**Kick-off: hand-cranked chain carriage for gas cutting and bevelling pipe**

A welding-supplies wholesaler sells and hires tools to pipeline contractors. It wants a carriage that stands on a fixed steel pipe, is held by a chain, and takes an oxy-propane torch once round. Sites have no mains power, and the hire depots repair with ordinary hand tools.

**Volume and cost**
- 1,000 a year. Works cost €450 without chain, with tooling spread over 3,000 units.

**Cutting**
- Pipe of 108 to 600 mm, walls of 10 to 20 mm. Square cuts, and bevels up to 40° either way. The ends of the cut meet within 1 mm.
- 350 to 550 mm/min by hand.
- It stays where it is when the crank is let go, anywhere round the pipe, oily pipe included.
- The operator can return to the start without cranking back a whole lap.
- On the pipe, the torch can be set over 90 mm along it, and its tip anywhere up to 30 mm above the surface.

**Size and mass**
- 10 kg at most without chain and supply hoses, as one person lifts it on.
- Rigid parts stay within 450 mm of the pipe's surface.
- The supply hoses pull with up to 25 N.

**Environment**
- Outdoors: rain, grit and spatter. The cutting tip reaches 200 °C.

**What it must fit**
- The buyer's ladder chain: detachable links, pitch 23.75 mm, barrels of 9.8, 12 between the sides, 18 over them.
- Its three-cone, tip-mixing propane tips, G03 pattern.
- Supply hoses on M12 x 1.25 unions with 60° cones, left-handed for fuel.

**Gas**
- Oxygen to 4.5 bar, propane at 0.3 bar. Gas ways are tight at 8 bar. No fuel joint may accept an oxygen part.

Processes and suppliers are open.

**Design reasoning**

## The smallest pipe sets the loads

I budget 8.3 kg for the carriage, so 81 N, plus 25 N of hose: 106 N. The worst place is the side of a 108 pipe. With 64 mm wheels on a 128 wheelbase, the centre of mass lies about 145 mm from the pipe's centre, while the chain works at about 59 mm. The hoses pull at the manifold, 260 mm out. The runs must differ by (81 × 145 + 25 × 260) / 59 = 310 N. A ten-tooth sprocket for this chain has a pitch radius of 38.4 mm, so the drive must hold 12 N m. On a 600 pipe the same sum gives about 153 N.

## Main choices

| Question | Chosen | Rejected, and why |
|---|---|---|
| Hold with the crank free | Worm pair, 36:1 | Spur gears: 12 N m comes back as 0.33 N m at the crank, so they need a brake during the cut too, not only while the clutch is out |
| Tighten the chain | Lift the whole drive on two posts | A turnbuckle in the chain: on a 600 pipe about nine tenths of the chain passes the sprocket in a lap, and a turnbuckle can't |
| Base | One aluminium casting | Welded steel: 2.9 times the mass at equal sections |
| Casting process | Gravity die | Pressure die: perhaps €40,000 for the base, €13 a unit over 3,000; a gravity die at perhaps €8,000 adds under €3 |

## A worm that creeps and holds

One crank turn moves 23.75 × 10 / 36 = 6.6 mm of chain, so the cutting speeds need 54 to 91 rpm, the most on the smallest pipe, where the chain runs 4.9 mm outside the surface. The module 1.5 worm has a pitch diameter of 20 and a lead angle of 4.3°. It holds while friction stays above 0.07. At 0.1 its efficiency is about 0.41: the crank needs 12 / 36 / 0.41 = 0.8 N m, or 15 N at 55 mm radius. Two cranks, half a turn apart on one shaft, keep one within reach all the way round.

The bronze wheel is plain helical, without a throat. At under 3 rpm it can bed in, and that saves a special cut.

## Tension by lifting the drive

The chain wraps about 198° of a 108 pipe. At friction 0.15 the runs can differ by a ratio of 1.68, so a total pull of 1,100 N holds 280 N against the 310 needed. That is too little, though more pull loads everything else. Only the drag of the wheel bushes, about 40 N at friction 0.1, could make up the rest, and climbing must overcome that too. Climbing takes 350 N against 280, so the spring must be stronger: as bush friction grows with the pull, 1,100 × 310 / (280 − 40) = 1,420 N is the least, before the weight of the sprocket's brake (below) is added. The margin above that is to be found on oiled pipe, and the load path worked out anew, up to where the new spring goes solid.

A 70 N/mm spring under a wing nut sets it: 57 free, 41.3 at work. The operator screws down until the coils stand just under 1 mm apart, so no gauge is needed. The spring goes solid at 1,470 N, which the wing nut can reach, so it is shot peened and preset.

The load path at 1,100 N:
- Top plate, 32 × 8 in S355, posts 110 apart: 30,250 N mm over 165 mm³ beside the screw hole gives 183 MPa, about half of yield.
- Drum axle, 12 mm, lugs 66 apart: 108 MPa even as a point load.
- Wheels: about 412 N each on a 108 pipe. With some carriage weight, 440 N at 16.7 mm puts 75 MPa in the 10 mm stub.

The block lifts 43.5 mm. Taking out one link equals 12 to 16 mm of lift, so the slide always covers the step.

## Letting the chain run free

A lap of 600 pipe takes some 290 crank turns, so the sprocket needs a clutch. A keyed sleeve carries three 4 mm dogs at 18.5 mm radius; each takes 215 N, or 17 MPa in shear. Eighteen sockets let them drop in within two crank turns. A cam goes past centre, so the lever stays at both ends. With the clutch out nothing holds the carriage on the side of the pipe; the operator must. The sprocket must therefore get a spring brake that grips before the dogs leave, lets go only once they are back in, and in between is freed by a held lever, good for well over the 12 N m; its room, weight and cost are to be worked out.

## Reaching the cut line

Above the wheels' lowest line, the crown of the pipe stands 28.6 mm high at 108 and 6.2 at 600. The torch follows by 80 mm of rack travel and a swinging link, 54 mm long. Bevel turns about an axis through the torch, with pin stops at 45° each way.

A 16 mm bar carries all this and feeds 105 mm along the pipe. At full reach the torch hangs 164 mm out from the bar's housing, and 15 N there bends the bar about 0.04 mm. It must pass inside the chain's run and under the sprocket: the centres are 49.8 apart, which leaves 0.8 mm to the teeth. That is tight, so circlips on the posts stop the block there.

Both racks use the same pinion, gland and knob, which helps the cost.

## Three gases, separate to the tip

The tip mixes, so fuel, preheat oxygen and cutting oxygen need separate ways down to its three lands. Three tubes join a head to a mixer block, brazed in one heat in the open. The tip's seat is finished afterwards, so brazing can't distort it. The outer barrel and rack are screwed on cold. Every union on the fuel line is left-handed and marked.

Needle valves stand on a manifold on the top plate. Three hoses of 6 mm bore, 580 long, loop over to the torch.

## Materials and processes

| Pieces | Material | Process, and what it asks |
|---|---|---|
| Base, gear block, slide housing, torch holder | A356 | Gravity die cast; 2° draft, stock on machined faces |
| Connector, link, manifold | Brass CC754S | Gravity die cast, then machined |
| Top plate; bearing plates, crank arms, clutch lever | S355; 6061 | Laser cut, so flat outlines; the crank arms are then milled thinner beside their hubs |
| Posts, worm, shafts, bar, sprocket | C45 | Turned or ground; bar and posts chromed against grit |
| Wheels, stubs, tension screw | 11SMnPb30 | Turned, zinc plated |
| Worm wheel, torch rack | Phosphor bronze | Wheel hobbed, rack milled |
| Quill, sleeve, torch and gas fittings | Brass C360 | Turned and milled |
| Valve bodies | CW617N | Hot forged; one forging for both hands of thread |
| Valve knobs | PA6-GF30 | Moulded in three colours |
| Clutch fork | 42CrMo4 | Investment cast |

The springs are coiled from spring steel. Bushes, circlips, pins, wing nut and tip are bought. There are no cables.

## Assembly and service

Wheels, cross slide and posts go on the base. The drum is built on its quill, and the gear block is finished on the bench and lowered onto the posts; top plate, spring and wing nut follow. Then come the torch, the manifold and the hoses, fitted with oil-free tools. Removing the screw's clip, the wing nut and the top plate with its manifold frees the whole drive. Worm float is set by shims.

## Check against the brief

| Target | Verdict |
|---|---|
| €450 at 1,000 a year | Not costed; gravity dies, laser-cut plates, the plain worm wheel and shared pinions serve it, but the sum, brake included, is due before release |
| Pipe 108 to 600 | Met by geometry |
| Walls 10 to 20 | To be tested with the no. 2 tip |
| Bevel 40° | Met: 45° each way, with the bar fed out where the tip leans toward the base, and the link swung down on large pipe |
| Ends within 1 mm | To be tested; the drive's 0.85 mm of lash lies along the cut, but 1 mm in a lap of 1,885 is only 0.03° of wheel tracking, so axle alignment and bush play must be worked out first |
| 350 to 550 mm/min | Met on dry pipe: 54 to 91 rpm, at 15 N and a little more for bush friction; missed when climbing an oily 108 pipe, until the spring is stronger |
| Holds, oily pipe included | Missed with the clutch out, until the sprocket has its brake; with the clutch in, 280 N against 310 on an oily 108 pipe, so missed there too until the spring is stronger, and then to be tested |
| Return without cranking | The clutch allows it; to be tried with the brake, whose lever takes one hand |
| 10 kg | 8.3 kg budgeted without the brake; to be weighed with it |
| Within 450 mm | Met: 374 on a 600 pipe, with the block right up |
| 90 mm along, tip up to 30 mm above the surface | Met: 105, and 36 on the smallest pipe |
| Chain, tip, inlets | Chain met: teeth 11 wide between sides of 12, seats of 10 for barrels of 9.8, and the worm 2 clear of the links; inlets met: M12 x 1.25 with 60° cones, left-handed for fuel; the tip's 30° seat is to be checked against the buyer's tip before release |
| Tight at 8 bar | To be tested on every torch; a like test for manifold, valves and hoses has still to be laid down |
| Fuel joints distinct | Met: left-handed |
| Weather, grit, 200 °C tip | To be tested; the gears run open and want weekly oil |
| Hand-tool repair | Partly met: screws, clips and pins come apart by hand, but pressed bushes and the drum's collar want a press, the hose ends are crimped, and the brazed torch core is replaced whole, with the barrel it was drilled with; wheels, bearing plates, drum, hoses and torch are therefore sold built up as spares |

One more trade-off: the link gives up some swing for the hoses. In cutting positions they should bend on 39 mm or more, but with the bar far out a link swung past about 50° can bend them tighter, unless the operator draws the bar in and tilts the holder back first. Gas hoses shouldn't depend on that, so a 3 mm pin in the connector runs in an arc groove round the link's pivot and stops the link at 50° either side of upright. Cuts need 43° at most. At the outer stop, with bar and torch right out and the holder tilted 45° further, the hose ends still stand 536 mm apart along the pipe and 245 in height, so 590 in all, and hoses of 580 are too short. The length that bends on 39 mm there, and hangs clear of the flame in a cut, is to be found by trial.

The model that follows doesn't yet have the brake, the stronger spring or the longer hoses. All three hold up its release. It also still reckons with 260 N between the chain's runs and 10 N m at the drum, which must become 310 N and 12 N m.

design.py (build123d, millimetres) builds the pieces and their assembly, and ends with product, the parts list, where each made piece names the folder of its shop programs. Part 1 of 4:

FILE: design.py
"""Hand-cranked chain carriage for flame cutting and bevelling steel pipe of 108 to 600 mm.

x runs along the pipe, y along the travel, z outward from the pipe. The carriage stands on the floor without its
chain, the gear block let right down on its stop rings.
"""
import math
from dataclasses import dataclass, replace
from functools import cache

from build123d import *


X, Y, Z = Vector(1, 0, 0), Vector(0, 1, 0), Vector(0, 0, 1)
SIDES = (1, -1)
UP = (Align.CENTER, Align.CENTER, Align.MIN)
DRAFT, BLEND = 2, 1.5  # degrees and inside radius, on castings and forgings
STOCK, THIN_STOCK = 1.5, 1  # on the machined faces of large and of small castings
PLAY = 0.05  # running fits; comes off the shaft
SLIP = 0.02  # located fits; comes off the shaft
TIGHT = 0.05  # press fits
UNDER, SMALL_UNDER = 0.03, 0.02  # holes for pressed dowels are reamed so much under; the second for dowels of 3
FLOAT = 0.2  # end float
EDGE = 0.4  # the broken edges of tumbled plates
BRAZE_GAP = 0.08
RELIEF_W = 2  # behind a thread
PITCH = {2.5: 0.45, 3: 0.5, 4: 0.7, 5: 0.8, 6: 1, 8: 1.25, 10: 1.5, 16: 2}  # ISO 261, coarse
CIRCLIPS = {12: (11.5, 1, 3.3, 1.8), 14: (13.4, 1, 3.5, 2.1), 15: (14.3, 1, 3.6, 2.2), 22: (21, 1.2, 4.2, 2.8)}  # DIN 471, by shaft: groove, thickness, lug, back
CLIP_PLAY = 0.1  # of a circlip in its groove

# Base
DECK_Z, DECK_WALL, RIM_Z, RIM_WALL, ARCH_Z = 52, 7, 26, 6, 31
BASE_X, BASE_Y, BASE_EDGE = 86, 77, 2.5
LEG_X, LEG_Y, LEG_Z = 56, 52, 14  # a leg's inner face, its root and its sole
WAIST_Y, WAIST_R = 27, 75  # the cut-outs that let the chain pass
PAD_IN_X, PAD_OUT_X, PAD_R, PAD_TOP = 58.5, 84, 6, 43  # machined faces of a leg
POST_BOSS_D, POST_FOOT_Z, POST_NUT_Z, POST_SEAT_D = 21, 54, 42, 23
SEAT_Z = 50  # seat of the slide housing
SEAM_Z, SEAM_STEP = 45.5, 0.5  # the step across each leg's end
GATE_X, GATE_Z, GATE_W, GATE_H = 85.6, 47, 40, 10  # the flat where the gate is milled off
LABEL_W, LABEL_H, LABEL_T, LABEL_Z, RIVET_D, RIVET_HOLE_D, RIVET_EDGE = 70, 21, 0.5, 38, 2, 2.3, 3

# Wheels
WHEEL_D, WHEEL_Y, RIM_AT, RIM_W, HUB_D, HUB_L = 64, 64, 11.5, 5, 35, 20
WHEEL_Z = WHEEL_D / 2
BUSH_D, BUSH_OD, BUSH_L = 16, 22, 16
STUB_D, STUB_L, STUB_THREAD, STUB_HEAD_D, STUB_HEAD_L = 10, 41, 15, 30, 3
STUB_SLOT_W, STUB_SLOT_DEPTH = 2, 1.5
THRUST_T = 2.5

# Portal and tensioner
POST_X, POST_D, STUD_D, STUD_LOW, STUD_TOP, STUD_THREAD = 55, 15, 10, 24, 20, 14
PLATE_Z, PLATE_T, PLATE_W, PLATE_END, PLATE_R = 220, 8, 32, -97, 12.5  # bears 2,100 N at the screw, nearly twice the chain's pull
PLATE_TOP = PLATE_Z + PLATE_T
SCREW_D, SHANK_D, SCREW_TOP, SCREW_END_D = 16, 15, 160, 13  # heights from the top of the block
THREAD_FROM, THREAD_TO, TOP_CLIP_AT = 45, 153, 157  # the thread starts inside the top plate, and gives the nut 68 of travel
SPIGOT_D, SPIGOT_L, SPIGOT_PIN_D, SPIGOT_PIN_AT = 12, 14, 6, 8
# The spring, 70 N/mm with ground ends, is screwed down until its coils stand 1 apart: 41.3 long, it then pulls the chain with 1,100 N, which
# holds 280 N between the runs on oiled pipe of 108 (friction 0.15) against the 260 of the drum's load. It is solid 5.3 further on, at 1,470 N
SPRING_OD, SPRING_WIRE, SPRING_COILS, SPRING_L, SPRING_FREE = 26, 4.5, 6, 56, 57
SPRING_GRADE = "EN 10270-1 SH, 1690 MPa"  # shot peened and preset, as the wing nut can screw the spring solid
SPRING_Z = PLATE_TOP + 3
NUT_Z = SPRING_Z + SPRING_L + 3

# Gear block; heights from the sprocket's axle
DRUM_Z = 107.5
BLOCK_TOP, BLOCK_LOW, BLOCK_Y, BLOCK_PAD_X, BARREL_R = 69, 14, 15, 53.5, 13
REST_Z, REST_D = 15.5, 22  # recesses under the barrels, which come down on a circlip on each post
LUG_IN, LUG_OUT, LUG_R, LUG_CLEAR = 33, 43, 13, 26
WINDOW_X, WINDOW_LOW, WINDOW_TOP = 35, 24, 54
AXLE_D = 12
SIDE_T, SIDE_IN, SIDE_LOW, SIDE_TOP, SIDE_R = 6, 12.5, 28, 68, 9  # the four side plates
WORM_PLATE_X, CLUTCH_PLATE_X = -45.5, 51
WORM_SCREWS, WORM_PINS = ((-22.5, 59), (-40, 37.5)), ((-31.5, 58.5), (-40, 50))
CLUTCH_SCREWS = ((21.5, 61), (42, 37.5))
PIN_D = 3
LIFT = PLATE_Z - DRUM_Z - BLOCK_TOP

# Worm drive: 36 to 1, lead angle 4.3 degrees, so it holds the carriage on the side of the pipe
MODULE, WHEEL_TEETH, GEAR_W, GEAR_BACKLASH = 1.5, 36, 11, 0.08
WORM_PD, WORM_THREAD_L, WORM_HUB_D, WORM_PIN_AT = 20, 16, 16, 10.6  # 2 clear of the chain
FLANGE_D, FLANGE_T, FLANGE_BEND, BUSH_CHAMFER = 18, 1, 1, 1.2  # wrapped bushes ISO 3547-1; the plates' chamfers clear the bend under the flange
SHIM_T = 0.2  # one at each end of the worm, picked from 0.1 to 0.5 at assembly for 0.1 to 0.2 of end float
WORM_L = 2 * (BLOCK_Y - FLANGE_T - SHIM_T) - FLOAT
WORM_X, WORM_Z = -22.5, (WORM_PD + MODULE * WHEEL_TEETH) / 2
WORM_LEAD = math.pi * MODULE
WORM_ROOT_D, WORM_ROOT_W = WORM_PD - 2.5 * MODULE, 1
HELIX = math.degrees(math.atan(MODULE / WORM_PD))
SHAFT_D, SHAFT_END, WORM_BUSH_OD = 10, 121, 12
CRANK_Y, CRANK_R, CRANK_T, CRANK_HUB_D, CRANK_HUB_L, CRANK_END_D, CRANK_ANGLE = 110, 55, 7, 18, 10, 12, 45
GRIP_L, GRIP_D, GRIP_NECK_D, GRIP_PIN_D, GRIP_COVE_FROM, GRIP_COVE_TO, GRIP_BELLY_AT = 58, 16, 9, 7, 3, 16, 33

# Sprocket; a turn of the crank takes 6.6 of chain, and the whole drive has 0.85 of lash. It suits a ladder chain of
# detachable links, 2,470 long, with barrels of 9.8, 12 between its sides and 18 over them at most
CHAIN_PITCH, SPROCKET_TEETH, SPROCKET_R, SPROCKET_W, TIP_R = 23.75, 10, 41, 11, 4
BARREL_SEAT_R, SEAT_ANGLE = 5, 112  # the seat of a barrel, after ISO 606
CHAIN_R = CHAIN_PITCH / 2 / math.sin(math.pi / SPROCKET_TEETH)
DRUM_ANGLE = 20 + (90 - CRANK_ANGLE) / WHEEL_TEETH  # in mesh with the worm
DRUM_D = 52  # thrust ring, sprocket hub and clutch sleeve
RING_FROM, RING_TO = WORM_X + GEAR_W / 2, -10

# Clutch; places along x
QUILL_D, QUILL_HEAD_D, QUILL_END_D, COLLAR_D, COLLAR_T = 22, 25, 20, 39, 3
QUILL_END = LUG_IN - FLOAT
COLLAR_X = QUILL_END - COLLAR_T
QUILL_RELIEF_D, QUILL_RELIEF_L = 12.5, 6  # the bore stands clear of the axle where the pressed collar closes it
KEY_W, KEY_L, KEY_DEPTH, KEY_AT = 4, 16, 2.5, (-19.5, 17)  # keys DIN 6885, two sizes small as the quill is hollow
KEYWAY_R = QUILL_D / 2 + 1.8
SLEEVE_KEYWAY_W = KEY_W + PLAY  # the sleeve slides on its key
CLIP_X = SPROCKET_W / 2 + FLOAT
SLEEVE_X, SLEEVE_L, GROOVE_FROM, GROOVE_TO, GROOVE_D = 6, 18.5, 5, 17, 45
CLIP_RECESS_D, CLIP_RECESS_L = 30.5, 1.5
DOG_D, DOG_L, DOG_R, DOG_OUT, DOGS = 4, 20, 18.5, 3.5, 3
SOCKETS, DOG_SOCKET_D = 18, 4.1  # the dogs drop in within two turns of the crank
PUSH_OD, PUSH_WIRE, PUSH_COILS, PUSH_FREE, PUSH_R, PUSH_DEPTH = 6, 0.7, 7, 20, 16.5, 12
PUSH_X = SLEEVE_X + SLEEVE_L - PUSH_DEPTH
PUSH_L = COLLAR_X - PUSH_X
FORK_X, FORK_Z, FORK_PIN_D, FORK_BOSS_D = 21.5, 37.5, 8, 14
FORK_T, FORK_IN_R, FORK_OUT_R, FORK_DROP = 7, 23.5, 29.5, 5
FORK_FACE = SLEEVE_X + GROOVE_TO - FORK_X
LEVER_X, LEVER_Z, LEVER_Y, LEVER_T, LEVER_W, LEVER_UP, LEVER_DOWN, LEVER_OFFSET = 38.5, 59, 40, 6, 12, 44, 18, 8.5
BOSS_D, BOSS_SEAT_D, SPINDLE_D, TONGUE_W, TONGUE_L = 16, 13, 10, 6.5, 3.5
CAM_D, CAM_THROW, CAM_ANGLE, CAM_FROM, CAM_TO, CAM_DISC_D = 9.4, 1.2, 135, -3.5, 7, 12  # draws the sleeve back 4.4; the dogs leave after 3
STOP_Y, STOP_R, STOP_L, STOP_EDGE = 11, 10, 12, 0.3  # the pin that ends the lever's swing
POCKET_GAP, POCKET_X, POCKET_Z, POCKET_FLOOR, POCKET_R = 6.5, 26.5, 47, -4.5, 3.5  # room for the cam
STOP_ANGLE = math.degrees(math.asin(POCKET_GAP / math.hypot(STOP_R - STOP_EDGE, PIN_D / 2)) - math.atan2(PIN_D / 2, STOP_R - STOP_EDGE))
LEVER_SWING = 90 + 2 * STOP_ANGLE  # carries the cam 20 degrees past centre, so the lever stays at both ends
TAIL_W, TAIL_T, TAIL_KNEE, TAIL_TOP = 7, 5, 15, 25.5
TAIL_X = LEVER_X + CAM_THROW * math.sin(math.radians(CAM_ANGLE)) - CAM_D / 2 - FORK_X

# Rack and pinion, the same for cross feed and torch height
FINE_MODULE, PINION_TEETH, PINION_SHIFT, FINE_BACKLASH = 0.8, 12, 0.3, 0.08
PINION_FROM, PINION_TO, PINION_END, PINION_SHAFT_D, PINION_FLAT, PINION_FLAT_W = -4.5, 7.3, 36, 7, 0.6, 6  # from the mesh
PINION_R = FINE_MODULE * PINION_TEETH / 2
MESH = PINION_R + PINION_SHIFT * FINE_MODULE
FINE_PITCH = math.pi * FINE_MODULE
GLAND_D, GLAND_AT, GLAND_SEAT, GLAND_AF, GLAND_HEAD, GLAND_PITCH = 14, 7.5, 17, 16, 5, 1
KNOB_D, KNOB_T, KNOB_L, KNOB_NECK_D, KNOB_LOBES, KNOB_FLUTE_R, KNOB_FLUTE, KNOB_SCREW_AT = 38, 10, 26, 15, 8, 4.5, 2, 8
KNOB_AT = GLAND_SEAT + GLAND_HEAD + FLOAT

# Cross slide; its housing leans 45 degrees
BAR_Y, BAR_Z, BAR_D, BAR_FROM, BAR_TO = -29, 67, 16, -102, 99  # inside the chain's run: 1.7 clear on a pipe of 108 with the block right down, and more at any other setting
BAR_END_D, BAR_END_L = 10, 24  # in the connector
LEAN = 45
KNOB_WAY = Vector(0, -math.sin(math.radians(LEAN)), math.cos(math.radians(LEAN)))
SLIT_WAY = KNOB_WAY.cross(X)
HOUSING_FROM, HOUSING_TO, HOUSING_R, FEED_X, FEED_BOSS_D = 30, 84, 13, 41, 20
EAR_OUT, EAR_W, EAR_SCREW_AT, EAR_SCREWS, SLIT_W = 21, 18, 15, (43, 72), 4.5
FOOT_Z, FOOT_W, FOOT_D, FOOT_OUT = 57, 24, 12, -58
FOOT_SCREWS = ((FEED_X, -3), (68, -52))
GIB_T, GIB_W, GIB_L, GIB_DEPTH, KEYWAY_W = 3.97, 14, 48, 2, 4  # the ground steel key in the slit, with 0.03 of play in the bar's keyway
GIB_SCREWS, GIB_SCREW_D, GIB_SCREW_L = (52, 63), 4, 10  # hold it to the lower ear
FEED_IN, FEED_OUT = -10, 95
BAR_PITCH_LINE = BAR_D / 2 - FINE_MODULE
FEED_MESH = BAR_PITCH_LINE + MESH
BAR_GAPS = range(-40, 7)  # counted from the pinion

# Connector, link and torch holder
SOCKET_D, SOCKET_L, SOCKET_SCREW_AT, SOCKET_SCREW_RISE = 22, 32, 7.5, 30
ARCH_AT, ARCH_R, ARCH_T, ARCH_W = (38, -5), 22, 7, 10.5
EYE_AT, EYE_D, EYE_FRONT, EYE_BACK = 54, 22, -45, -28  # faces in y
EYE_EAR, EYE_EAR_W, EYE_SCREW_AT, CUT_W = 20, 15, 14, 1.5
LINK_L, LINK_W, LINK_PIVOT_D, LINK_HOLE_D, LINK_PARTING = 54, 13, 12, 7, -24
LINK_EAR, LINK_EAR_W, WING_AT, WING_Y, WING_SEAT = 23, 17, 16.5, -38, 7.2  # the wings pass the torch at every bevel
EYE_CLIP_Y, STEM_END = EYE_FRONT - 0.5, -48  # circlips keep the pivot and the holder's stem in their loosened eyes
HOLDER_D, HOLDER_L, HOLDER_BARREL_D, HOLDER_BARREL_END, HOLDER_BARREL_EDGE = 38, 31, 25, 13.5, 2.5
SCALE_D, SCALE_Y, STEM_D = 30, -20, 14
TICK_STEP, TICK_DEPTH, BEVEL = 5, 0.35, 45
LIMIT_D, LIMIT_L, LIMIT_OUT, LIMIT_R, LIMIT_W = 3, 8, 2.5, 10, 3.5  # a pin in an arc groove ends the scale
SWING, SWING_PIN_ANGLE, SWING_BOSS_D = 50, 30, 28  # another stops the link either side of upright; it stands where the connector's arch joins the eye
HOLDER_EAR_AT, HOLDER_EAR_D, HOLDER_EAR_Y = 22, 12, 8
BEVEL_SET = -3

# Torch; heights from the middle of the holder. Its three gases stay apart down to the tip, and mix there
TORCH_D, TORCH_BORE, TORCH_FLAT, SPIGOT_PLAY = 28, 25, 13.4, 0.08
TIP_Z, TIP_FLANGE_Z, TIP_FLANGE_D, TIP_FLANGE_T, TIP_D, TIP_END_D = -97, -44.5, 19.5, 3.5, 13.5, 8
TIP_NUT_Z, TIP_NUT_AF, TIP_NUT_HEAD, TIP_THREAD_D, TIP_PITCH = -62, 25, 6, 22, 1.5
MIXER_Z, MIXER_TOP, BARREL_Z, TAPER_Z, HEAD_Z, HEAD_T, HEAD_SPIGOT = -52, -14, -50, -44, 55, 12, 13
# One cone of 30 degrees, bored in one pass, seats the three lands of a three-cone tip (G03); the tip's flange stays 1 clear
TIP_SEAT_Z, TIP_SEAT_D, TIP_CONE, NOSE_Z, CUTTING_D, CUTTING_Z = -40, 15.5, 30, -26.5, 8, -21
TIP_SEAT_STOCK = 0.25  # left on the cone until the torch is brazed
RING_W, RINGS = 2.5, dict(red=(-37.5, 19.5), blue=(-32, 14.5))  # between the lands: lower edge and diameter
FLAME_R = 2.5  # of the ring of preheat flames
TUBE_D, TUBE_WALL, TUBE_SEAT, TUBE_R = 6, 0.75, 4, dict(red=8.5, blue=7, black=5)
TUBE_L = HEAD_Z - HEAD_SPIGOT - MIXER_TOP + 2 * TUBE_SEAT
HEAD_FLAT, HEAD_CORNER, HEAD_LAND_D, HEAD_BAR_D = 14, 16, 30, 35  # a second spanner, of 30, holds the head while the tip nut is turned
INLET_R, INLET_SEAT, INLET_WAY_R = 10.5, 4.5, 9.2
INLET_ANGLES = dict(red=150, blue=30, black=270)  # fuel, preheat oxygen, cutting oxygen
RACK_W, RACK_T, RACK_FROM, RACK_TO, RACK_GAPS = 8, 4, TAPER_Z, 51, range(-17, 18)
RACK_SCREWS = (-7 * FINE_PITCH, 47)  # into the solid of mixer and head; the lower one lies in a gap, with 3 of the teeth's width beside it
RACK_SCREW_D, RACK_SCREW_L, RACK_SCREW_HEAD, RACK_SCREW_HEAD_T, RACK_SINK_D = 2.5, 8, 4.7, 1.5, 5.5  # ISO 7046-2, with its highest head
RACK_SCREW_SUNK = 0.2  # the head lies so far under the teeth's roots, and 0.4 clear of the pinion's tips
# Two more screws hold the barrel to the mixer and two to the head; they take the tip nut's 20 N m, 800 N each, and lie under its surface
BARREL_SCREW_D, BARREL_SCREW_L, BARREL_SCREW_R, BARREL_SCREW_ANGLES, BARREL_SCREW_Z = 3, 6, 13.5, (210, 330), (-19.5, 48.5)
RACK_PITCH_LINE = TORCH_FLAT + RACK_T - FINE_MODULE
HEIGHT_MESH = RACK_PITCH_LINE + MESH
TORCH_DOWN, TORCH_UP = HOLDER_L / 2 - HEAD_Z, -HOLDER_L / 2 - TIP_NUT_Z - TIP_NUT_HEAD

# Gas unions, M12 x 1.25; the nut presses a 60 degree cone into its seat, metal on metal. All four joints of the
# fuel line are left-handed. Heights from the end of the male thread
UNION_D, UNION_PITCH, CONE_D, CONE_THROAT, GAS_D = 12, 1.25, 9.6, 7.3, 4
UNION_AF, UNION_FROM, UNION_TO, UNION_SHOULDER = 15, -6.5, 7.5, 5.5
NOSE_COLLAR_D, NECK_D, BARB_D, TAIL_L, VALVE_NECK, VALVE_SPIGOT = 10.5, 8, 7, 26, 9.5, 5
NIPPLE_D, NIPPLE_THREAD, NIPPLE_SPIGOT = 8, 11, 4
TORCH_NIPPLE_D, TORCH_NIPPLE_THREAD, TORCH_NIPPLE_SPIGOT = 9, 8.5, 10.5
MARK_W, MARK_DEPTH = 0.8, 0.8  # the groove that marks a left-hand piece
HOSE_D, FERRULE_AT, FERRULE_L = 12, 8, 20
TORCH_UNION_Z = HEAD_Z + HEAD_T - INLET_SEAT + TORCH_NIPPLE_SPIGOT + TORCH_NIPPLE_THREAD

# Manifold; places from its screw on the top plate
MANIFOLD_X, LINE_Y, LINE_Z, LINE_D, RISER_Z, INLET_X, WEB_T, MANIFOLD_PIN_X = -86, 14, 7, 13, 15, -25, 8, 9
LINE_WAIST_D, LINE_WAIST_X = 10, -6  # between the oxygen's risers
RISERS = dict(red=(-14, -LINE_Y), blue=(-14, LINE_Y), black=(13, LINE_Y))

# Needle valves; places from the crossing of the bores, x toward the knob
VALVE_D, VALVE_LOW, VALVE_TOP, BONNET_D, BONNET_FROM, BONNET_END, BONNET_PITCH = 13, -16.5, 19, 12, 9.5, 19, 1
BAND_D, BAND_TOP = 14, -11  # the collar round the tail's seat
SEAT_X, ORIFICE_D, PORT_D, PORT_IN, PORT_OUT = 0.7, 3, 2.5, -1.7, 2.2
NEEDLE_D, STEM_THREAD_D, STEM_PITCH, VALVE_STEM_D, VALVE_TURNS, PACKING_T = 5, 8, 0.75, 6, 2, 3
# The packing stands on a brass washer, sunk flush in the bonnet, and seals on the bonnet's rim and on the stem's journal. The journal's shoulder is the
# back stop: it meets the packing nut's lip, metal on metal, while the stem's thread is still 0.5 short of the washer
JOURNAL_D, FLOOR_D, FLOOR_HOLE_D, FLOOR_T, STOP_SPARE = 7, 9, 7.1, 1, 0.5
CAP_AF, CAP_FROM, CAP_TO, CAP_TAKE_UP = 15, 12, 25.5, 1.4
HANDLE_AT, HANDLE_D, HANDLE_L, HANDLE_LOBES, HANDLE_RECESS_D, HANDLE_WALL, HANDLE_FLATS = 26, 27, 13, 6, 18, 2.5, 4.5
HANDLE_HUB_D, HANDLE_HUB_FROM, HANDLE_HUB_TO = 11, 2, 10
VALVE_Z = PLATE_TOP + RISER_Z + NIPPLE_THREAD + VALVE_NECK - VALVE_LOW
SPLAY = 24  # turns the flame's two knobs apart, and leaves 23 for the fingers between them
VALVE_ANGLES = dict(red=180 + SPLAY, blue=180 - SPLAY, black=100)


# ---------------------------------------------------------------- shared features


def sin(angle):
    return math.sin(math.radians(angle))


def cos(angle):
    return math.cos(math.radians(angle))


def tan(angle):
    return math.tan(math.radians(angle))


def polar(r, angle, z=0):
    return Vector(r * cos(angle), r * sin(angle), z)


def facing(at, way=Z, side=None):
    """The place at a point with its z along way, and its x along side."""
    return Location(Plane(Vector(at), x_dir=side, z_dir=way))


def outline(corners, plane=Plane.XY):
    """A sketch through corners (u, v), anticlockwise; a third number rounds that corner."""
    with BuildSketch(plane) as sketch:
        Polygon(*(c[:2] for c in corners), align=None)
        for u, v, radius in (c for c in corners if len(c) > 2):
            fillet(sketch.vertices().sort_by_distance((u, v, 0))[0], radius)
    return sketch.sketch


def half_section(corners, rounds=()):
    """The half section of a turned piece through (diameter, z); a third number chamfers that corner, rounds lists (diameter, z, radius)."""
    spots, points = [Vector(c[0] / 2, c[1]) for c in corners], []
    for k, (corner, spot) in enumerate(zip(corners, spots)):
        beside = (spots[k - 1], spots[(k + 1) % len(spots)]) if len(corner) > 2 and corner[2] else ()
        points += [spot + (other - spot).normalized() * corner[2] for other in beside] or [spot]
    radii = {(d / 2, z): (r,) for d, z, r in rounds}
    return outline([(p.X, p.Y, *radii.get((p.X, p.Y), ())) for p in points], Plane.XZ)


def hexagon(af, low, high):
    """A hexagon with both ends chamfered at 30 degrees."""
    corner, drop = af / cos(30) + 0.2, (af / cos(30) + 0.2 - af + 0.4) / 2 * tan(30)
    with BuildPart() as body:
        revolve(half_section([(0, low), (af - 0.4, low), (corner, low + drop), (corner, high - drop), (af - 0.4, high), (0, high)]), Axis.Z)
        with BuildSketch(Plane.XY.offset(low)):
            RegularPolygon(af / 2, 6, major_radius=False)
        extrude(amount=high - low, mode=Mode.INTERSECT)
    return body.part


def drafted(sketch, ahead, behind, way):
    """Draws a sketch on the parting line out into both halves of the mould."""
    for face in sketch.faces():
        face = face if face.normal_at().dot(way) > 0 else -face
        extrude(face, ahead, taper=DRAFT)
        extrude(-face, behind, taper=DRAFT)


def barrel(d, start, end, place, edge=1):
    """A round boss in the parting plane, its ends coned for draft; edge rounds its start."""
    cone = d / 2 * tan(DRAFT + 1)
    revolve(place * half_section([(0, start - cone), (d, start), (d, end), (0, end + cone)], rounds=[(d, start, edge), (d, end, 1)]), Axis(place.position, Plane(place).z_dir))


def blend(body, radius, where=lambda point: True):
    """Fillets the inside corners of a casting as far as it is built."""
    solid, corners = body.part.solid(), []
    rims = [(face, set(face.edges())) for face in solid.faces()]
    for edge in solid.edges():
        point, faces = edge @ 0.5, [face for face, rim in rims if edge in rim]
        a, b = (face.normal_at(point) for face in (faces[0], faces[-1]))
        if where(point) and a.get_angle(b) > 12 and solid.is_inside(point + (a - b).normalized() * 0.05):
            corners.append(edge)
    fillet(corners, radius)


@dataclass(frozen=True)
class Bore:
    """A machined hole: its mouth, the way in, diameter and depth. A pitch makes it a thread, drilled on by beyond; fit means reamed or bored."""

    at: Vector
    along: Vector
    d: float
    depth: float
    pitch: float = 0
    beyond: float = 0
    lead: float = 0
    fit: bool = False

    @property
    def core(self):
        return round(self.d - self.pitch + 1e-6, 1) if self.pitch else self.d

    @property
    def thread(self):
        return dict(male=False, d=self.d, pitch=self.pitch, **{"from": list(Vector(self.at)), "to": list(Vector(self.at) + self.along * self.depth)})


def tapped(at, along, d, depth, through=False, pitch=None):
    pitch = pitch or PITCH[d]
    return Bore(at, along, d, depth, pitch, 0 if through else round(2.5 * pitch, 1))


def cut(*bores):
    for b in bores:
        mouth = [(b.d + 2 * b.lead, 0), (b.d, b.lead)] if b.lead else [(b.d, 0)]
        tail = [(b.core, b.depth), (b.core, b.depth + b.beyond)] if b.beyond else []
        place = facing(b.at, b.along)
        revolve(place * half_section([(0, 0), *mouth, (b.d, b.depth), *tail, (0, b.depth + b.beyond)]), Axis(b.at, b.along), mode=Mode.SUBTRACT)


def male(d, pitch, start, end):
    return dict(male=True, d=d, pitch=pitch, **{"from": list(start), "to": list(end)})


def gear_outline(module, teeth, shift, backlash):
    """Involute teeth, 20 degrees, with a tooth on +x."""
    pitch_r = module * teeth / 2
    base, root, tip = pitch_r * cos(20), pitch_r - (1.25 - shift) * module, pitch_r + (1 + shift) * module
    involute = lambda r: math.degrees(math.sqrt((r / base) ** 2 - 1) - math.acos(base / r))
    half = lambda r: math.degrees((module * (math.pi / 2 + 2 * shift * tan(20)) - backlash) / (2 * pitch_r)) + involute(pitch_r) - involute(max(r, base))
    start = max(base, root)
    radii = [start + (tip - start) * (k / 4) ** 1.5 for k in range(5)]
    with BuildSketch() as sketch:
        with BuildLine():
            for middle in (k * 360 / teeth for k in range(teeth)):
                for s in SIDES:
                    Spline(*(polar(r, middle + s * half(r)) for r in radii))
                    if root < base:
                        Line(polar(root, middle + s * half(base)), polar(base, middle + s * half(base)))
                ThreePointArc(polar(tip, middle - half(tip)), polar(tip, middle), polar(tip, middle + half(tip)))
                ThreePointArc(polar(root, middle + half(root)), polar(root, middle + 180 / teeth), polar(root, middle + 360 / teeth - half(root)))
        make_face()
    return sketch.sketch


def rack_gaps(gaps, plane, width):
    """Cuts rack teeth: the plane's x is the pitch line, with a gap at its origin, and the teeth point along its y."""
    half = FINE_PITCH / 4 + FINE_BACKLASH / 2
    flank = [(half + v * tan(20), v) for v in (-1.25 * FINE_MODULE, 1.2 * FINE_MODULE)]
    with BuildSketch(plane) as teeth:
        with Locations(*((k * FINE_PITCH, 0) for k in gaps)):
            Polygon(*flank, *((-u, v) for u, v in reversed(flank)), align=None)
    extrude(teeth.sketch, width / 2, both=True, mode=Mode.SUBTRACT)


def plain_tube(outside, wall, length):
    with BuildPart() as tube:
        Cylinder(outside / 2, length, align=UP)
        Cylinder(outside / 2 - wall, length, align=UP, mode=Mode.SUBTRACT)
    return tube.part


def clip_slot(shaft):
    """Diameter and width of the groove for that shaft's circlip."""
    groove, thick = CIRCLIPS[shaft][:2]
    return groove, round(thick + CLIP_PLAY, 2)


def clip_groove(shaft, place):
    """Cuts it round the place's z, from its origin on."""
    groove, width = clip_slot(shaft)
    revolve(place * half_section([(groove, 0), (shaft + 1, 0), (shaft + 1, width), (groove, width)]), Axis(place.position, Plane(place).z_dir), mode=Mode.SUBTRACT)


def mark(d, z):
    """The groove of a left-hand piece, about that height."""
    low, high, floor = z - MARK_W / 2, z + MARK_W / 2, d - 2 * MARK_DEPTH
    revolve(half_section([(floor, low), (d + 1, low), (d + 1, high), (floor, high)]), Axis.Z, mode=Mode.SUBTRACT)


def keyway(low, high, width=KEY_W):
    with Locations((0, 0, low)):
        Box(KEYWAY_R, width, high - low, align=(Align.MIN, Align.CENTER, Align.MIN), mode=Mode.SUBTRACT)


# ---------------------------------------------------------------- base and wheels

CORNERS = [(sx, sy) for sy in (-1, 1) for sx in SIDES]
LABEL_R = WAIST_R + (DECK_Z - LABEL_Z) * tan(DRAFT)
LABEL_PLACE = Pos(0, WAIST_Y + WAIST_R - LABEL_R, LABEL_Z) * Rot(-DRAFT, 0, 0)
RIVET_SPOTS = [(sx * (LABEL_W / 2 - RIVET_EDGE), sz * (LABEL_H / 2 - RIVET_EDGE)) for sx, sz in CORNERS]
RIVET_PLACES = [facing((0, LABEL_R, h)) * Rot(0, 0, math.degrees(s / LABEL_R)) * facing((0, LABEL_T - LABEL_R, 0), Y) for s, h in RIVET_SPOTS]
BASE_POSTS = [Bore((s * POST_X, 0, POST_FOOT_Z), -Z, STUD_D, POST_FOOT_Z - POST_NUT_Z, lead=0.3, fit=True) for s in SIDES]
BASE_SPOTS = [Bore((s * POST_X, 0, POST_FOOT_Z + STOCK), -Z, POST_BOSS_D + 1, STOCK) for s in SIDES]
BASE_NUT_SEATS = [Bore((s * POST_X, 0, POST_NUT_Z - STOCK), Z, POST_SEAT_D + 1, STOCK) for s in SIDES]
BASE_FEET = [tapped((*FOOT_SCREWS[0], SEAT_Z), -Z, 5, SEAT_Z - POST_NUT_Z, through=True), tapped((*FOOT_SCREWS[1], SEAT_Z), -Z, 5, 11.5)]
BASE_PADS = [Bore((sx * (BASE_X + 1), sy * WHEEL_Y, WHEEL_Z), -sx * X, 31, BASE_X + 1 - PAD_OUT_X) for sx, sy in CORNERS]
BASE_AXLES = [Bore((sx * PAD_OUT_X, sy * WHEEL_Y, WHEEL_Z), -sx * X, STUB_D, PAD_OUT_X - PAD_IN_X, lead=0.6, fit=True) for sx, sy in CORNERS]
BASE_RIVETS = [Bore((LABEL_PLACE * p).position, -Plane(LABEL_PLACE * p).z_dir, RIVET_D, 4.5) for p in RIVET_PLACES]


def base_plan(inset=0):
    """The H of the base at deck height, or what lies inset from its rim."""
    with BuildSketch() as plan:
        Rectangle(2 * (BASE_X - inset), 2 * (BASE_Y - inset))
        with BuildSketch(mode=Mode.SUBTRACT):
            with Locations(*((0, s * (WAIST_Y + WAIST_R)) for s in SIDES)):
                Circle(WAIST_R + inset)
            Rectangle(2 * (LEG_X + inset), 4 * BASE_Y, mode=Mode.INTERSECT)
        if inset:
            Rectangle(2 * BASE_X, 2 * (LEG_Y - inset), mode=Mode.INTERSECT)
            fillet(plan.vertices(), 3)
        else:
            fillet([v for v in plan.vertices() if abs(v.Y) < BASE_Y - 1], 6)
            fillet([v for v in plan.vertices() if abs(v.Y) > BASE_Y - 1], 3)
    return plan.sketch


def housing_seat(room=1.5):
    front, back = FOOT_OUT - room, BAR_Y + FOOT_W / 2 + room
    left, right, toe = HOUSING_FROM - room, HOUSING_TO + 10, FOOT_SCREWS[0][1] + FOOT_D / 2 + room
    toe_x = FEED_X + FOOT_D / 2 + 1  # closer here, for the post's foot
    return outline([(left, front), (right, front), (right, back), (toe_x, back, 3), (toe_x, toe, 7), (left, toe, 7)], Plane.XY.offset(SEAT_Z))


@cache
def base_casting(stock=0):
    """Deck, rim and four legs; hollow underneath, and arched to clear a pipe of 108."""
    with BuildPart() as base:
        extrude(-(Pos(0, 0, DECK_Z) * base_plan()).face(), DECK_Z - LEG_Z, taper=DRAFT)
        fillet(base.faces().sort_by(Axis.Z)[-1].edges(), BASE_EDGE)
        flank = [(LEG_Y + 1, LEG_Z - 1), (LEG_Y - 5, RIM_Z, 4), (WAIST_Y + 1, RIM_Z, 12)]
        extrude(outline([*flank, (0, ARCH_Z + 2, 60), *((-c[0], *c[1:]) for c in reversed(flank))], Plane.YZ), BASE_X + 1, both=True, mode=Mode.SUBTRACT)
        end = lambda z: BASE_Y - SEAM_STEP - (DECK_Z - z) * tan(DRAFT)
        seam = outline([(end(LEG_Z - 1), LEG_Z - 1), (BASE_Y + 1, LEG_Z - 1), (BASE_Y + 1, SEAM_Z + 1 + SEAM_STEP), (end(SEAM_Z), SEAM_Z)], Plane.YZ)
        for turn in (0, 180):
            extrude(Rot(0, 0, turn) * seam, BASE_X + 1, both=True, mode=Mode.SUBTRACT)
        with BuildPart(mode=Mode.SUBTRACT) as hollow:
            extrude(Pos(0, 0, LEG_Z) * base_plan(RIM_WALL + 0.5), DECK_Z - DECK_WALL - LEG_Z, dir=Z, taper=DRAFT)
            fillet(hollow.faces().sort_by(Axis.Z)[-1].edges(), 1.8)
            for x, y, d, low in [*((s * POST_X, 0, POST_SEAT_D, POST_NUT_Z - stock) for s in SIDES), (*FOOT_SCREWS[0], FOOT_D, POST_NUT_Z)]:
                with Locations((x, y, low)):
                    Cone(d / 2, d / 2 + 1, DECK_Z - low, align=UP, mode=Mode.SUBTRACT)
        with Locations(*((s * POST_X, 0, DECK_Z) for s in SIDES)):
            Cone(POST_BOSS_D / 2 + 0.3, POST_BOSS_D / 2, POST_FOOT_Z - DECK_Z + stock, align=UP)
        blend(base, BLEND, lambda point: point.Z > DECK_Z - DECK_WALL - 0.1 and abs(point.Y) < POST_SEAT_D)
    return base.part


def leg_pads():
    """The milled inner faces of the legs, which take the nuts."""
    with BuildSketch(Plane.XY.offset(LEG_Z)) as pads:
        with Locations(*((sx * (PAD_IN_X - PAD_R), sy * (WHEEL_Y + 8)) for sx, sy in CORNERS)):
            SlotCenterToCenter(36, 2 * PAD_R, rotation=90)
    return pads.sketch


def make_base():
    with BuildPart() as base:
        add(base_casting(STOCK))
        extrude(housing_seat(), DECK_Z + 3 - SEAT_Z, mode=Mode.SUBTRACT)
        extrude(leg_pads(), PAD_TOP - LEG_Z, mode=Mode.SUBTRACT)
        with BuildSketch(Plane(origin=(GATE_X, 0, GATE_Z), x_dir=Y, z_dir=X)):
            SlotCenterToCenter(GATE_W, GATE_H)
        extrude(amount=1, mode=Mode.SUBTRACT)
        cut(*BASE_SPOTS, *BASE_NUT_SEATS, *BASE_POSTS, *BASE_FEET, *BASE_PADS, *BASE_AXLES, *BASE_RIVETS)
    return base.part


def make_data_plate():
    half = math.degrees(LABEL_W / 2 / LABEL_R)
    with BuildPart() as plate:
        with BuildSketch(Plane(origin=(0, LABEL_R, 0), x_dir=polar(1, -90 - half), z_dir=polar(1, -180 - half))):
            with Locations((LABEL_R - LABEL_T / 2, 0)):
                Rectangle(LABEL_T, LABEL_H)
        revolve(axis=Axis((0, LABEL_R, 0), Z), revolution_arc=2 * half)
        with Locations(*RIVET_PLACES):
            Cylinder(RIVET_HOLE_D / 2, 4 * LABEL_T, mode=Mode.SUBTRACT)
    return plate.part


def make_wheel():
    rim_end = RIM_AT + RIM_W
    with BuildPart() as wheel:
        revolve(half_section([(BUSH_OD, 0, 0.6), (HUB_D, 0, 0.6), (HUB_D, RIM_AT), (WHEEL_D, RIM_AT, 0.8), (WHEEL_D, rim_end, 0.8), (HUB_D, rim_end), (HUB_D, HUB_L, 0.6), (BUSH_OD, HUB_L, 0.6)],
                             rounds=[(HUB_D, RIM_AT, 1.5), (HUB_D, rim_end, 1.5)]), Axis.Z)
    return wheel.part


STUB_JOURNAL = HUB_L + 2 * FLOAT


def make_stub_axle():
    top = STUB_JOURNAL + STUB_HEAD_L
    with BuildPart() as axle:
        revolve(half_section([(0, -STUB_L), (STUB_D - SLIP, -STUB_L, 1), (STUB_D - SLIP, 0), (BUSH_D - PLAY, 0, 0.6), (BUSH_D - PLAY, STUB_JOURNAL), (STUB_HEAD_D, STUB_JOURNAL, 0.4),
                              (STUB_HEAD_D, top, 1.2), (0, top)]), Axis.Z)
        with Locations((0, 0, top)):
            Box(STUB_HEAD_D + 2, STUB_SLOT_W, 2 * STUB_SLOT_DEPTH, mode=Mode.SUBTRACT)  # for a screwdriver
    return axle.part


# ---------------------------------------------------------------- portal and tensioner

POST_L = PLATE_Z - POST_FOOT_Z
POST_GROOVE_AT = DRUM_Z + REST_Z - clip_slot(POST_D)[1] + CLIP_PLAY - POST_FOOT_Z
PLATE_MANIFOLD = tapped((MANIFOLD_X, 0, PLATE_T), -Z, 8, PLATE_T, through=True)
PLATE_PIN = Bore((MANIFOLD_X + MANIFOLD_PIN_X, 0, PLATE_T), -Z, PIN_D, PLATE_T)
PLATE_POSTS = [Bore((s * POST_X, 0, PLATE_T), -Z, STUD_D + 0.2, PLATE_T) for s in SIDES]
SCREW_PIN = Bore((0, -SPIGOT_D / 2, -SPIGOT_PIN_AT), Y, SPIGOT_PIN_D, SPIGOT_D, fit=True)


def make_post():
    stud, top = STUD_D - SLIP, POST_L + STUD_TOP
    with BuildPart() as post:
        revolve(half_section([(0, -STUD_LOW), (stud, -STUD_LOW, 1), (stud, 0), (POST_D - 2 * PLAY, 0, 0.2), (POST_D - 2 * PLAY, POST_L, 0.8), (stud, POST_L), (stud, top, 1), (0, top)]), Axis.Z)
        clip_groove(POST_D, Pos(0, 0, POST_GROOVE_AT))
    return post.part


def top_plate_blank():
    half, end = PLATE_W / 2, POST_X + PLATE_R
    with BuildSketch() as blank:
        add(outline([(PLATE_END, -half, 2), (end, -half, PLATE_R), (end, half, PLATE_R), (PLATE_END, half, 2)]))
        Circle(SCREW_D / 2 + 0.25, mode=Mode.SUBTRACT)
    return blank.sketch


def make_top_plate():
    with BuildPart() as plate:
        extrude(top_plate_blank(), PLATE_T)
        cut(*PLATE_POSTS, PLATE_MANIFOLD, PLATE_PIN)
    return plate.part


def make_tension_screw():
    spigot, groove = SPIGOT_D - SLIP, [(SCREW_END_D, TOP_CLIP_AT), (10, TOP_CLIP_AT), (10, TOP_CLIP_AT + 1.25), (SCREW_END_D, TOP_CLIP_AT + 1.25)]  # DIN 6799 10
    with BuildPart() as screw:
        revolve(half_section([(0, -SPIGOT_L), (spigot, -SPIGOT_L, 0.8), (spigot, 0), (SHANK_D, 0), (SHANK_D, THREAD_FROM - 0.5), (SCREW_D, THREAD_FROM), (SCREW_D, THREAD_TO - 1.5),
                              (SCREW_END_D, THREAD_TO), *groove, (SCREW_END_D, SCREW_TOP, 0.5), (0, SCREW_TOP)]), Axis.Z)
        cut(SCREW_PIN)
    return screw.part


def make_tension_spring():
    return plain_tube(SPRING_OD, SPRING_WIRE, SPRING_L)


# ---------------------------------------------------------------- gear block

BLOCK_POSTS = [Bore((s * POST_X, 0, BLOCK_TOP), -Z, POST_D, BLOCK_TOP - BLOCK_LOW + 0.5, lead=0.5, fit=True) for s in SIDES]
BLOCK_RESTS = [Bore((s * POST_X, 0, REST_Z - 6), Z, REST_D, 6) for s in SIDES]
BLOCK_SPIGOT = Bore((0, 0, BLOCK_TOP), -Z, SPIGOT_D, BLOCK_TOP - WINDOW_TOP + 1, lead=0.5, fit=True)
BLOCK_SPIGOT_PIN = Bore((0, -BLOCK_Y, BLOCK_TOP - SPIGOT_PIN_AT), Y, SPIGOT_PIN_D - UNDER, 25, fit=True)
BLOCK_AXLE = Bore((LUG_OUT + 1, 0, 0), -X, AXLE_D, 2 * LUG_OUT + 2, fit=True)
BLOCK_SET_SCREWS = [tapped((s * (LUG_IN + LUG_OUT) / 2, LUG_R + 0.5, 0), -Y, 5, LUG_R - AXLE_D / 2 + 1.5, through=True) for s in SIDES]
BLOCK_SCREWS = {s: [tapped((x, s * BLOCK_Y, z), -s * Y, 5, 11.5) for x, z in WORM_SCREWS + CLUTCH_SCREWS] for s in SIDES}
BLOCK_PINS = {s: [Bore((x, s * BLOCK_Y, z), -s * Y, PIN_D, 8) for x, z in WORM_PINS] for s in SIDES}


def block_front(stock=0):
    """The block's outline across the travel, on the parting line."""
    wide, top, lug_in = POST_X + BARREL_R + 1, BLOCK_TOP + stock, LUG_IN - stock
    side = [(WINDOW_X, WINDOW_TOP, 4), (WINDOW_X, WINDOW_LOW + 2, 2), (lug_in, WINDOW_LOW - 2, 2), (lug_in, -LUG_R - 1), (LUG_OUT + 0.3, -LUG_R - 1), (LUG_OUT + 0.3, BLOCK_LOW - 0.3, 3),
            (wide, BLOCK_LOW - 0.3), (wide, top)]
    return outline([*side, *((-c[0], *c[1:]) for c in reversed(side))], Plane.XZ)


@cache
def block_casting(stock=0):
    """A bridge with a barrel for each post and two lugs; stock lies on the top, both faces and inside the lugs."""
    face = BLOCK_Y + stock
    with BuildPart() as block:
        with BuildSketch(Plane.XY.offset(BLOCK_LOW - 2)):
            SlotCenterToCenter(2 * POST_X, 2 * BARREL_R)
            Polygon(*((sx * (BLOCK_PAD_X + (1 - sy * sy) * 4), sy * face) for sx, sy in ((1, -1), (1, 0), (1, 1), (-1, 1), (-1, 0), (-1, -1))), align=None)
        extrude(amount=BLOCK_TOP + 6 - BLOCK_LOW)
        with BuildSketch(Plane.YZ):
            Circle(LUG_R)
            Polygon((LUG_R, 0), (BLOCK_Y, BLOCK_LOW - 2), (-BLOCK_Y, BLOCK_LOW - 2), (-LUG_R, 0), align=None)
        extrude(amount=LUG_OUT + 2, both=True)
        with BuildPart(mode=Mode.INTERSECT):
            drafted(block_front(stock), face + 1, face + 1, Y)
        blend(block, BLEND)
    return block.part


def cam_pocket():
    right, top = LEVER_X + POCKET_GAP, LEVER_Z + POCKET_GAP
    return outline([(POCKET_X, POCKET_Z, POCKET_R), (right, POCKET_Z, POCKET_R), (right, top, POCKET_R), (POCKET_X, top, POCKET_R)], Plane.XZ.offset(-BLOCK_Y))


def make_gear_block():
    with BuildPart() as block:
        add(block_casting(STOCK))
        with Locations((0, 0, (BLOCK_TOP - LUG_R - 2) / 2)):
            Box(4 * POST_X, 2 * BLOCK_Y, BLOCK_TOP + LUG_R + 2, mode=Mode.INTERSECT)
        with Locations((0, 0, -LUG_R - 2)):
            Box(2 * LUG_IN, 4 * BLOCK_Y, LUG_CLEAR + LUG_R + 2, align=UP, mode=Mode.SUBTRACT)
        extrude(cam_pocket(), BLOCK_Y - POCKET_FLOOR, dir=-Y, mode=Mode.SUBTRACT)
        cut(*BLOCK_POSTS, *BLOCK_RESTS, BLOCK_SPIGOT, BLOCK_SPIGOT_PIN, BLOCK_AXLE, *BLOCK_SET_SCREWS)
        for s in SIDES:
            cut(*BLOCK_SCREWS[s], *BLOCK_PINS[s])
    return block.part


def side_plate_blank(outer):
    inner = math.copysign(SIDE_IN, outer)
    corners = [(inner, SIDE_LOW, SIDE_R), (outer, SIDE_LOW, 2), (outer, SIDE_TOP, 2), (inner, SIDE_TOP, 2)]
    return outline(corners if outer > 0 else corners[::-1])


def plate_holes(spots, d, **kind):
    return [Bore((x, y, SIDE_T), -Z, d, SIDE_T, **kind) for x, y in spots]


WORM_PLATE_HOLES = plate_holes(WORM_SCREWS, 5.5) + plate_holes(WORM_PINS, PIN_D) + plate_holes([(WORM_X, WORM_Z)], WORM_BUSH_OD, lead=BUSH_CHAMFER, fit=True)
WORM_PLATE_BACK = Bore((WORM_X, WORM_Z, 0), Z, WORM_BUSH_OD, SIDE_T, lead=BUSH_CHAMFER)  # front and rear plate take their bush from opposite faces
CLUTCH_PLATE_HOLES = plate_holes(CLUTCH_SCREWS, 5.5) + plate_holes([(FORK_X, FORK_Z)], FORK_PIN_D - UNDER, lead=0.4, fit=True)
LEVER_PLATE_HOLES = CLUTCH_PLATE_HOLES + plate_holes([(LEVER_X, LEVER_Z)], BOSS_SEAT_D, lead=0.4, fit=True)


def side_plate(outer, holes):
    with BuildPart() as plate:
        extrude(side_plate_blank(outer), SIDE_T, dir=Z)
        chamfer(plate.edges().filter_by(Plane.XY), EDGE)
        cut(*holes)
    return plate.part


def make_worm_plate():
    return side_plate(WORM_PLATE_X, [*WORM_PLATE_HOLES, WORM_PLATE_BACK])


def make_clutch_plate():
    return side_plate(CLUTCH_PLATE_X, CLUTCH_PLATE_HOLES)


def make_lever_plate():
    return side_plate(CLUTCH_PLATE_X, LEVER_PLATE_HOLES)


def plain_shaft(d, half):
    return half_section([(0, -half), (d, -half, 0.6), (d, half, 0.6), (0, half)])


def make_drum_axle():
    with BuildPart() as axle:
        revolve(plain_shaft(AXLE_D - PLAY, LUG_OUT), Axis.Z)
    return axle.part


# ---------------------------------------------------------------- worm and cranks


def cross_hole(d, z):
    return Bore((d / 2, 0, z), -X, PIN_D, d)


CRANK_PIN_AT = CRANK_HUB_L / 2
SHAFT_HOLES = [cross_hole(SHAFT_D, z) for z in (-CRANK_Y - CRANK_PIN_AT, WORM_PIN_AT, CRANK_Y + CRANK_PIN_AT)]
WORM_HOLE = cross_hole(WORM_HUB_D, WORM_PIN_AT)
CRANK_BORES = [Bore((0, 0, CRANK_HUB_L), -Z, SHAFT_D, CRANK_HUB_L, lead=0.4, fit=True), Bore((0, CRANK_R, CRANK_T), -Z, GRIP_PIN_D, CRANK_T, lead=0.4, fit=True)]
CRANK_HOLE = cross_hole(CRANK_HUB_D, CRANK_PIN_AT)


def make_worm_shaft():
    with BuildPart() as shaft:
        revolve(plain_shaft(SHAFT_D - PLAY, SHAFT_END), Axis.Z)
        cut(*SHAFT_HOLES)
    return shaft.part


def worm_blank():
    end, thread, tip = WORM_L / 2, WORM_THREAD_L / 2, WORM_PD + 2 * MODULE
    half = [(SHAFT_D, end, 0.4), (WORM_HUB_D, end, 0.4), (WORM_HUB_D, thread), (tip, thread - 2)]
    with BuildPart() as blank:
        revolve(half_section([*((c[0], -c[1], *c[2:]) for c in half), *reversed(half)]), Axis.Z)
    return blank.part


def make_worm():
    """Single start, right-handed, with a groove toward -x at its middle."""
    depth = 2.25 * MODULE + 0.3
    root, wide = WORM_ROOT_D / 2, WORM_ROOT_W / 2 + depth * tan(20)
    groove = outline([(root, -WORM_ROOT_W / 2), (root + depth, -wide), (root + depth, wide), (root, WORM_ROOT_W / 2)], Plane.XZ)
    turn = Solid.sweep(groove.face(), Wire(Edge.make_helix(WORM_LEAD, WORM_LEAD, WORM_PD / 2)), is_frenet=True)
    with BuildPart() as worm:
        add(worm_blank())
        for k in range(-3, 3):
            add(Pos(0, 0, k * WORM_LEAD) * Rot(0, 0, 180) * turn, mode=Mode.SUBTRACT)
        cut(WORM_HOLE)
    return worm.part


def crank_outline():
    hub, end = CRANK_HUB_D / 2, CRANK_END_D / 2
    lean = math.degrees(math.asin((hub - end) / CRANK_R))
    with BuildSketch() as arm:
        with BuildLine():
            tip = Vector(0, CRANK_R)
            ThreePointArc(polar(hub, 180 - lean), polar(hub, -90), polar(hub, lean))
            ThreePointArc(tip + polar(end, lean), tip + polar(end, 90), tip + polar(end, 180 - lean))
            for angle in (lean, 180 - lean):
                Line(polar(hub, angle), tip + polar(end, angle))
        make_face()
    return arm.sketch

def make_crank():
    with BuildPart() as crank:
        extrude(crank_outline(), CRANK_T, dir=Z)
        Cylinder(CRANK_HUB_D / 2, CRANK_HUB_L, align=UP)
        cut(*CRANK_BORES, CRANK_HOLE)
    return crank.part


GRIP_GROOVE_W = 0.8
GRIP_CLIP_AT = -CRANK_T - 2 * FLOAT - GRIP_GROOVE_W


def make_grip():
    """Turns in the crank on its own pin, behind a clip DIN 6799 5."""
    pin, neck, belly, end = (GRIP_PIN_D - PLAY) / 2, GRIP_NECK_D / 2, GRIP_D / 2, GRIP_CLIP_AT - 1.5
    with BuildPart() as grip:
        with BuildSketch(Plane.XZ) as half:
            with BuildLine():
                Polyline((0, GRIP_L), (0, end), (pin - 0.4, end), (pin, end + 0.4), (pin, GRIP_CLIP_AT), (2.5, GRIP_CLIP_AT), (2.5, GRIP_CLIP_AT + GRIP_GROOVE_W), (pin, GRIP_CLIP_AT + GRIP_GROOVE_W), (pin, 0), (neck + 1, 0), (neck + 1, GRIP_COVE_FROM))
                SagittaArc((neck + 1, GRIP_COVE_FROM), (neck + 1, GRIP_COVE_TO), 1)
                ThreePointArc((neck + 1, GRIP_COVE_TO), (belly, GRIP_BELLY_AT), (neck - 0.5, GRIP_L - 3.5))
                ThreePointArc((neck - 0.5, GRIP_L - 3.5), (neck - 1.9, GRIP_L - 1), (0, GRIP_L))
            make_face()
        revolve(axis=Axis.Z)
    return grip.part


# ---------------------------------------------------------------- worm wheel, sprocket and clutch; z of each lies along the axle

GEAR_FROM = WORM_X - GEAR_W / 2
OIL_HOLE = Bore((0, DRUM_D / 2, (RING_TO - RING_FROM) / 2), -Y, 2.5, (DRUM_D - QUILL_D) / 2 + 0.5)
QUILL_OIL_HOLE = Bore((0, QUILL_D / 2, (RING_TO + RING_FROM) / 2), -Y, 2.5, (QUILL_D - AXLE_D) / 2 + 0.5)
QUILL_RELIEF = Bore((0, 0, QUILL_END), -Z, QUILL_RELIEF_D, QUILL_RELIEF_L, lead=0.4)
SPROCKET_BACK = RING_TO + FLOAT
DOG_SOCKETS = [Bore(polar(DOG_R, k * 360 / SOCKETS, SPROCKET_W / 2), -Z, DOG_SOCKET_D, DOG_OUT + 1, lead=0.4) for k in range(SOCKETS)]
DOG_SEATS = [Bore(polar(DOG_R, k * 360 / DOGS, SLEEVE_L), -Z, DOG_D - UNDER, SLEEVE_L, fit=True) for k in range(DOGS)]
PUSH_SEATS = [Bore(polar(PUSH_R, (k + 0.5) * 360 / DOGS, SLEEVE_L), -Z, PUSH_OD + 0.5, PUSH_DEPTH) for k in range(DOGS)]


def quill_keyways():
    with BuildSketch(Plane(origin=(QUILL_D / 2 - KEY_DEPTH, 0, 0), x_dir=Z, z_dir=X)) as slots:
        with Locations(*((at, 0) for at in KEY_AT)):
            SlotOverall(KEY_L, KEY_W)
    return slots.sketch


def make_quill():
    """Runs on the axle and carries the worm wheel, the sprocket and the clutch sleeve."""
    d, end = QUILL_D - PLAY, QUILL_END_D + TIGHT
    with BuildPart() as quill:
        revolve(half_section([(AXLE_D, -QUILL_END, 0.4), (QUILL_HEAD_D, -QUILL_END, 0.4), (QUILL_HEAD_D, GEAR_FROM), (d, GEAR_FROM), (d, COLLAR_X, 0.3), (end, COLLAR_X),
                              (end, QUILL_END, 0.3), (AXLE_D, QUILL_END)]), Axis.Z)
        clip_groove(QUILL_D, Pos(0, 0, CLIP_X))
        extrude(quill_keyways(), KEY_W, mode=Mode.SUBTRACT)
        cut(QUILL_RELIEF, QUILL_OIL_HOLE)
    return quill.part


def ring_section(inside, outside, low, high, edge=0.4):
    return half_section([(inside, low, edge), (outside, low, edge), (outside, high, edge), (inside, high, edge)])


def worm_wheel_blank():
    with BuildPart() as blank:
        revolve(half_section([(QUILL_D, -GEAR_W / 2, 0.5), (MODULE * (WHEEL_TEETH + 2), -GEAR_W / 2), (MODULE * (WHEEL_TEETH + 2), GEAR_W / 2), (QUILL_D, GEAR_W / 2, 0.5)]), Axis.Z)
    return blank.part


def make_worm_wheel():
    twist = math.degrees(GEAR_W * tan(HELIX) / (MODULE * WHEEL_TEETH / 2))
    first = (Pos(0, 0, -GEAR_W / 2) * Rot(0, 0, -twist / 2) * gear_outline(MODULE, WHEEL_TEETH, 0, GEAR_BACKLASH)).face()
    with BuildPart() as wheel:
        add(Solid.extrude_linear_with_rotation(first, (0, 0, -GEAR_W / 2), (0, 0, GEAR_W), twist))
        revolve(half_section([(0, -GEAR_W / 2), (QUILL_D + 1, -GEAR_W / 2), (QUILL_D, 0.5 - GEAR_W / 2), (QUILL_D, GEAR_W / 2 - 0.5), (QUILL_D + 1, GEAR_W / 2), (0, GEAR_W / 2)]), Axis.Z, mode=Mode.SUBTRACT)
        keyway(-GEAR_W / 2, GEAR_W / 2)
    return wheel.part


def make_thrust_ring():
    with BuildPart() as ring:
        revolve(ring_section(QUILL_D, DRUM_D, 0, RING_TO - RING_FROM), Axis.Z)
        keyway(0, RING_TO - RING_FROM)
        cut(OIL_HOLE)
    return ring.part


def sprocket_blank():
    half = SPROCKET_W / 2
    with BuildPart() as blank:
        revolve(half_section([(QUILL_D, SPROCKET_BACK, 0.4), (DRUM_D, SPROCKET_BACK, 0.4), (DRUM_D, -half), (2 * SPROCKET_R, -half, 1.5), (2 * SPROCKET_R, half, 1.5), (QUILL_D, half, 0.4)],
                             rounds=[(DRUM_D, -half, 1)]), Axis.Z)
    return blank.part


def sprocket_outline():
    seat, flank = Vector(CHAIN_R, 0), SPROCKET_R - CHAIN_R + BARREL_SEAT_R
    ends = [seat + polar(BARREL_SEAT_R, 180 + s * SEAT_ANGLE / 2) for s in SIDES]
    mouth = [end + polar(flank, s * (SEAT_ANGLE / 2 - 90)) for s, end in zip(SIDES, ends)]
    with BuildSketch() as gap:
        with BuildLine():
            ThreePointArc(ends[0], seat - X * BARREL_SEAT_R, ends[1])
            Polyline(ends[0], *mouth, ends[1])
        make_face()
    with BuildSketch() as teeth:
        Circle(SPROCKET_R + 0.2)
        with PolarLocations(0, SPROCKET_TEETH):
            add(gap.sketch, mode=Mode.SUBTRACT)
        fillet([v for v in teeth.vertices() if abs(Vector(v).length - SPROCKET_R - 0.2) < 0.01], TIP_R)
    return teeth.sketch


def make_sprocket():
    with BuildPart() as sprocket:
        add(sprocket_blank())
        extrude(sprocket_outline(), 2 * SPROCKET_W, both=True, mode=Mode.INTERSECT)
        cut(*DOG_SOCKETS)
    return sprocket.part


def make_clutch_sleeve():
    with BuildPart() as sleeve:
        revolve(half_section([(CLIP_RECESS_D, 0), (DRUM_D, 0, 0.4), (DRUM_D, GROOVE_FROM), (GROOVE_D, GROOVE_FROM), (GROOVE_D, GROOVE_TO), (DRUM_D, GROOVE_TO), (DRUM_D, SLEEVE_L, 0.3),
                              (QUILL_D, SLEEVE_L, 0.4), (QUILL_D, CLIP_RECESS_L, 0.4), (CLIP_RECESS_D, CLIP_RECESS_L)]), Axis.Z)
        keyway(0, SLEEVE_L, SLEEVE_KEYWAY_W)
        cut(*DOG_SEATS, *PUSH_SEATS)
    return sleeve.part


def make_clutch_spring():
    return plain_tube(PUSH_OD, PUSH_WIRE, PUSH_L)


def make_spring_collar():
    with BuildPart() as collar:
        revolve(ring_section(QUILL_END_D, COLLAR_D, 0, COLLAR_T, 0.3), Axis.Z)
    return collar.part


FORK_BOSS_Y = BLOCK_Y - FLOAT
FORK_BORE = Bore((0, FORK_BOSS_Y, 0), -Y, FORK_PIN_D + 0.03, 2 * FORK_BOSS_Y, fit=True)
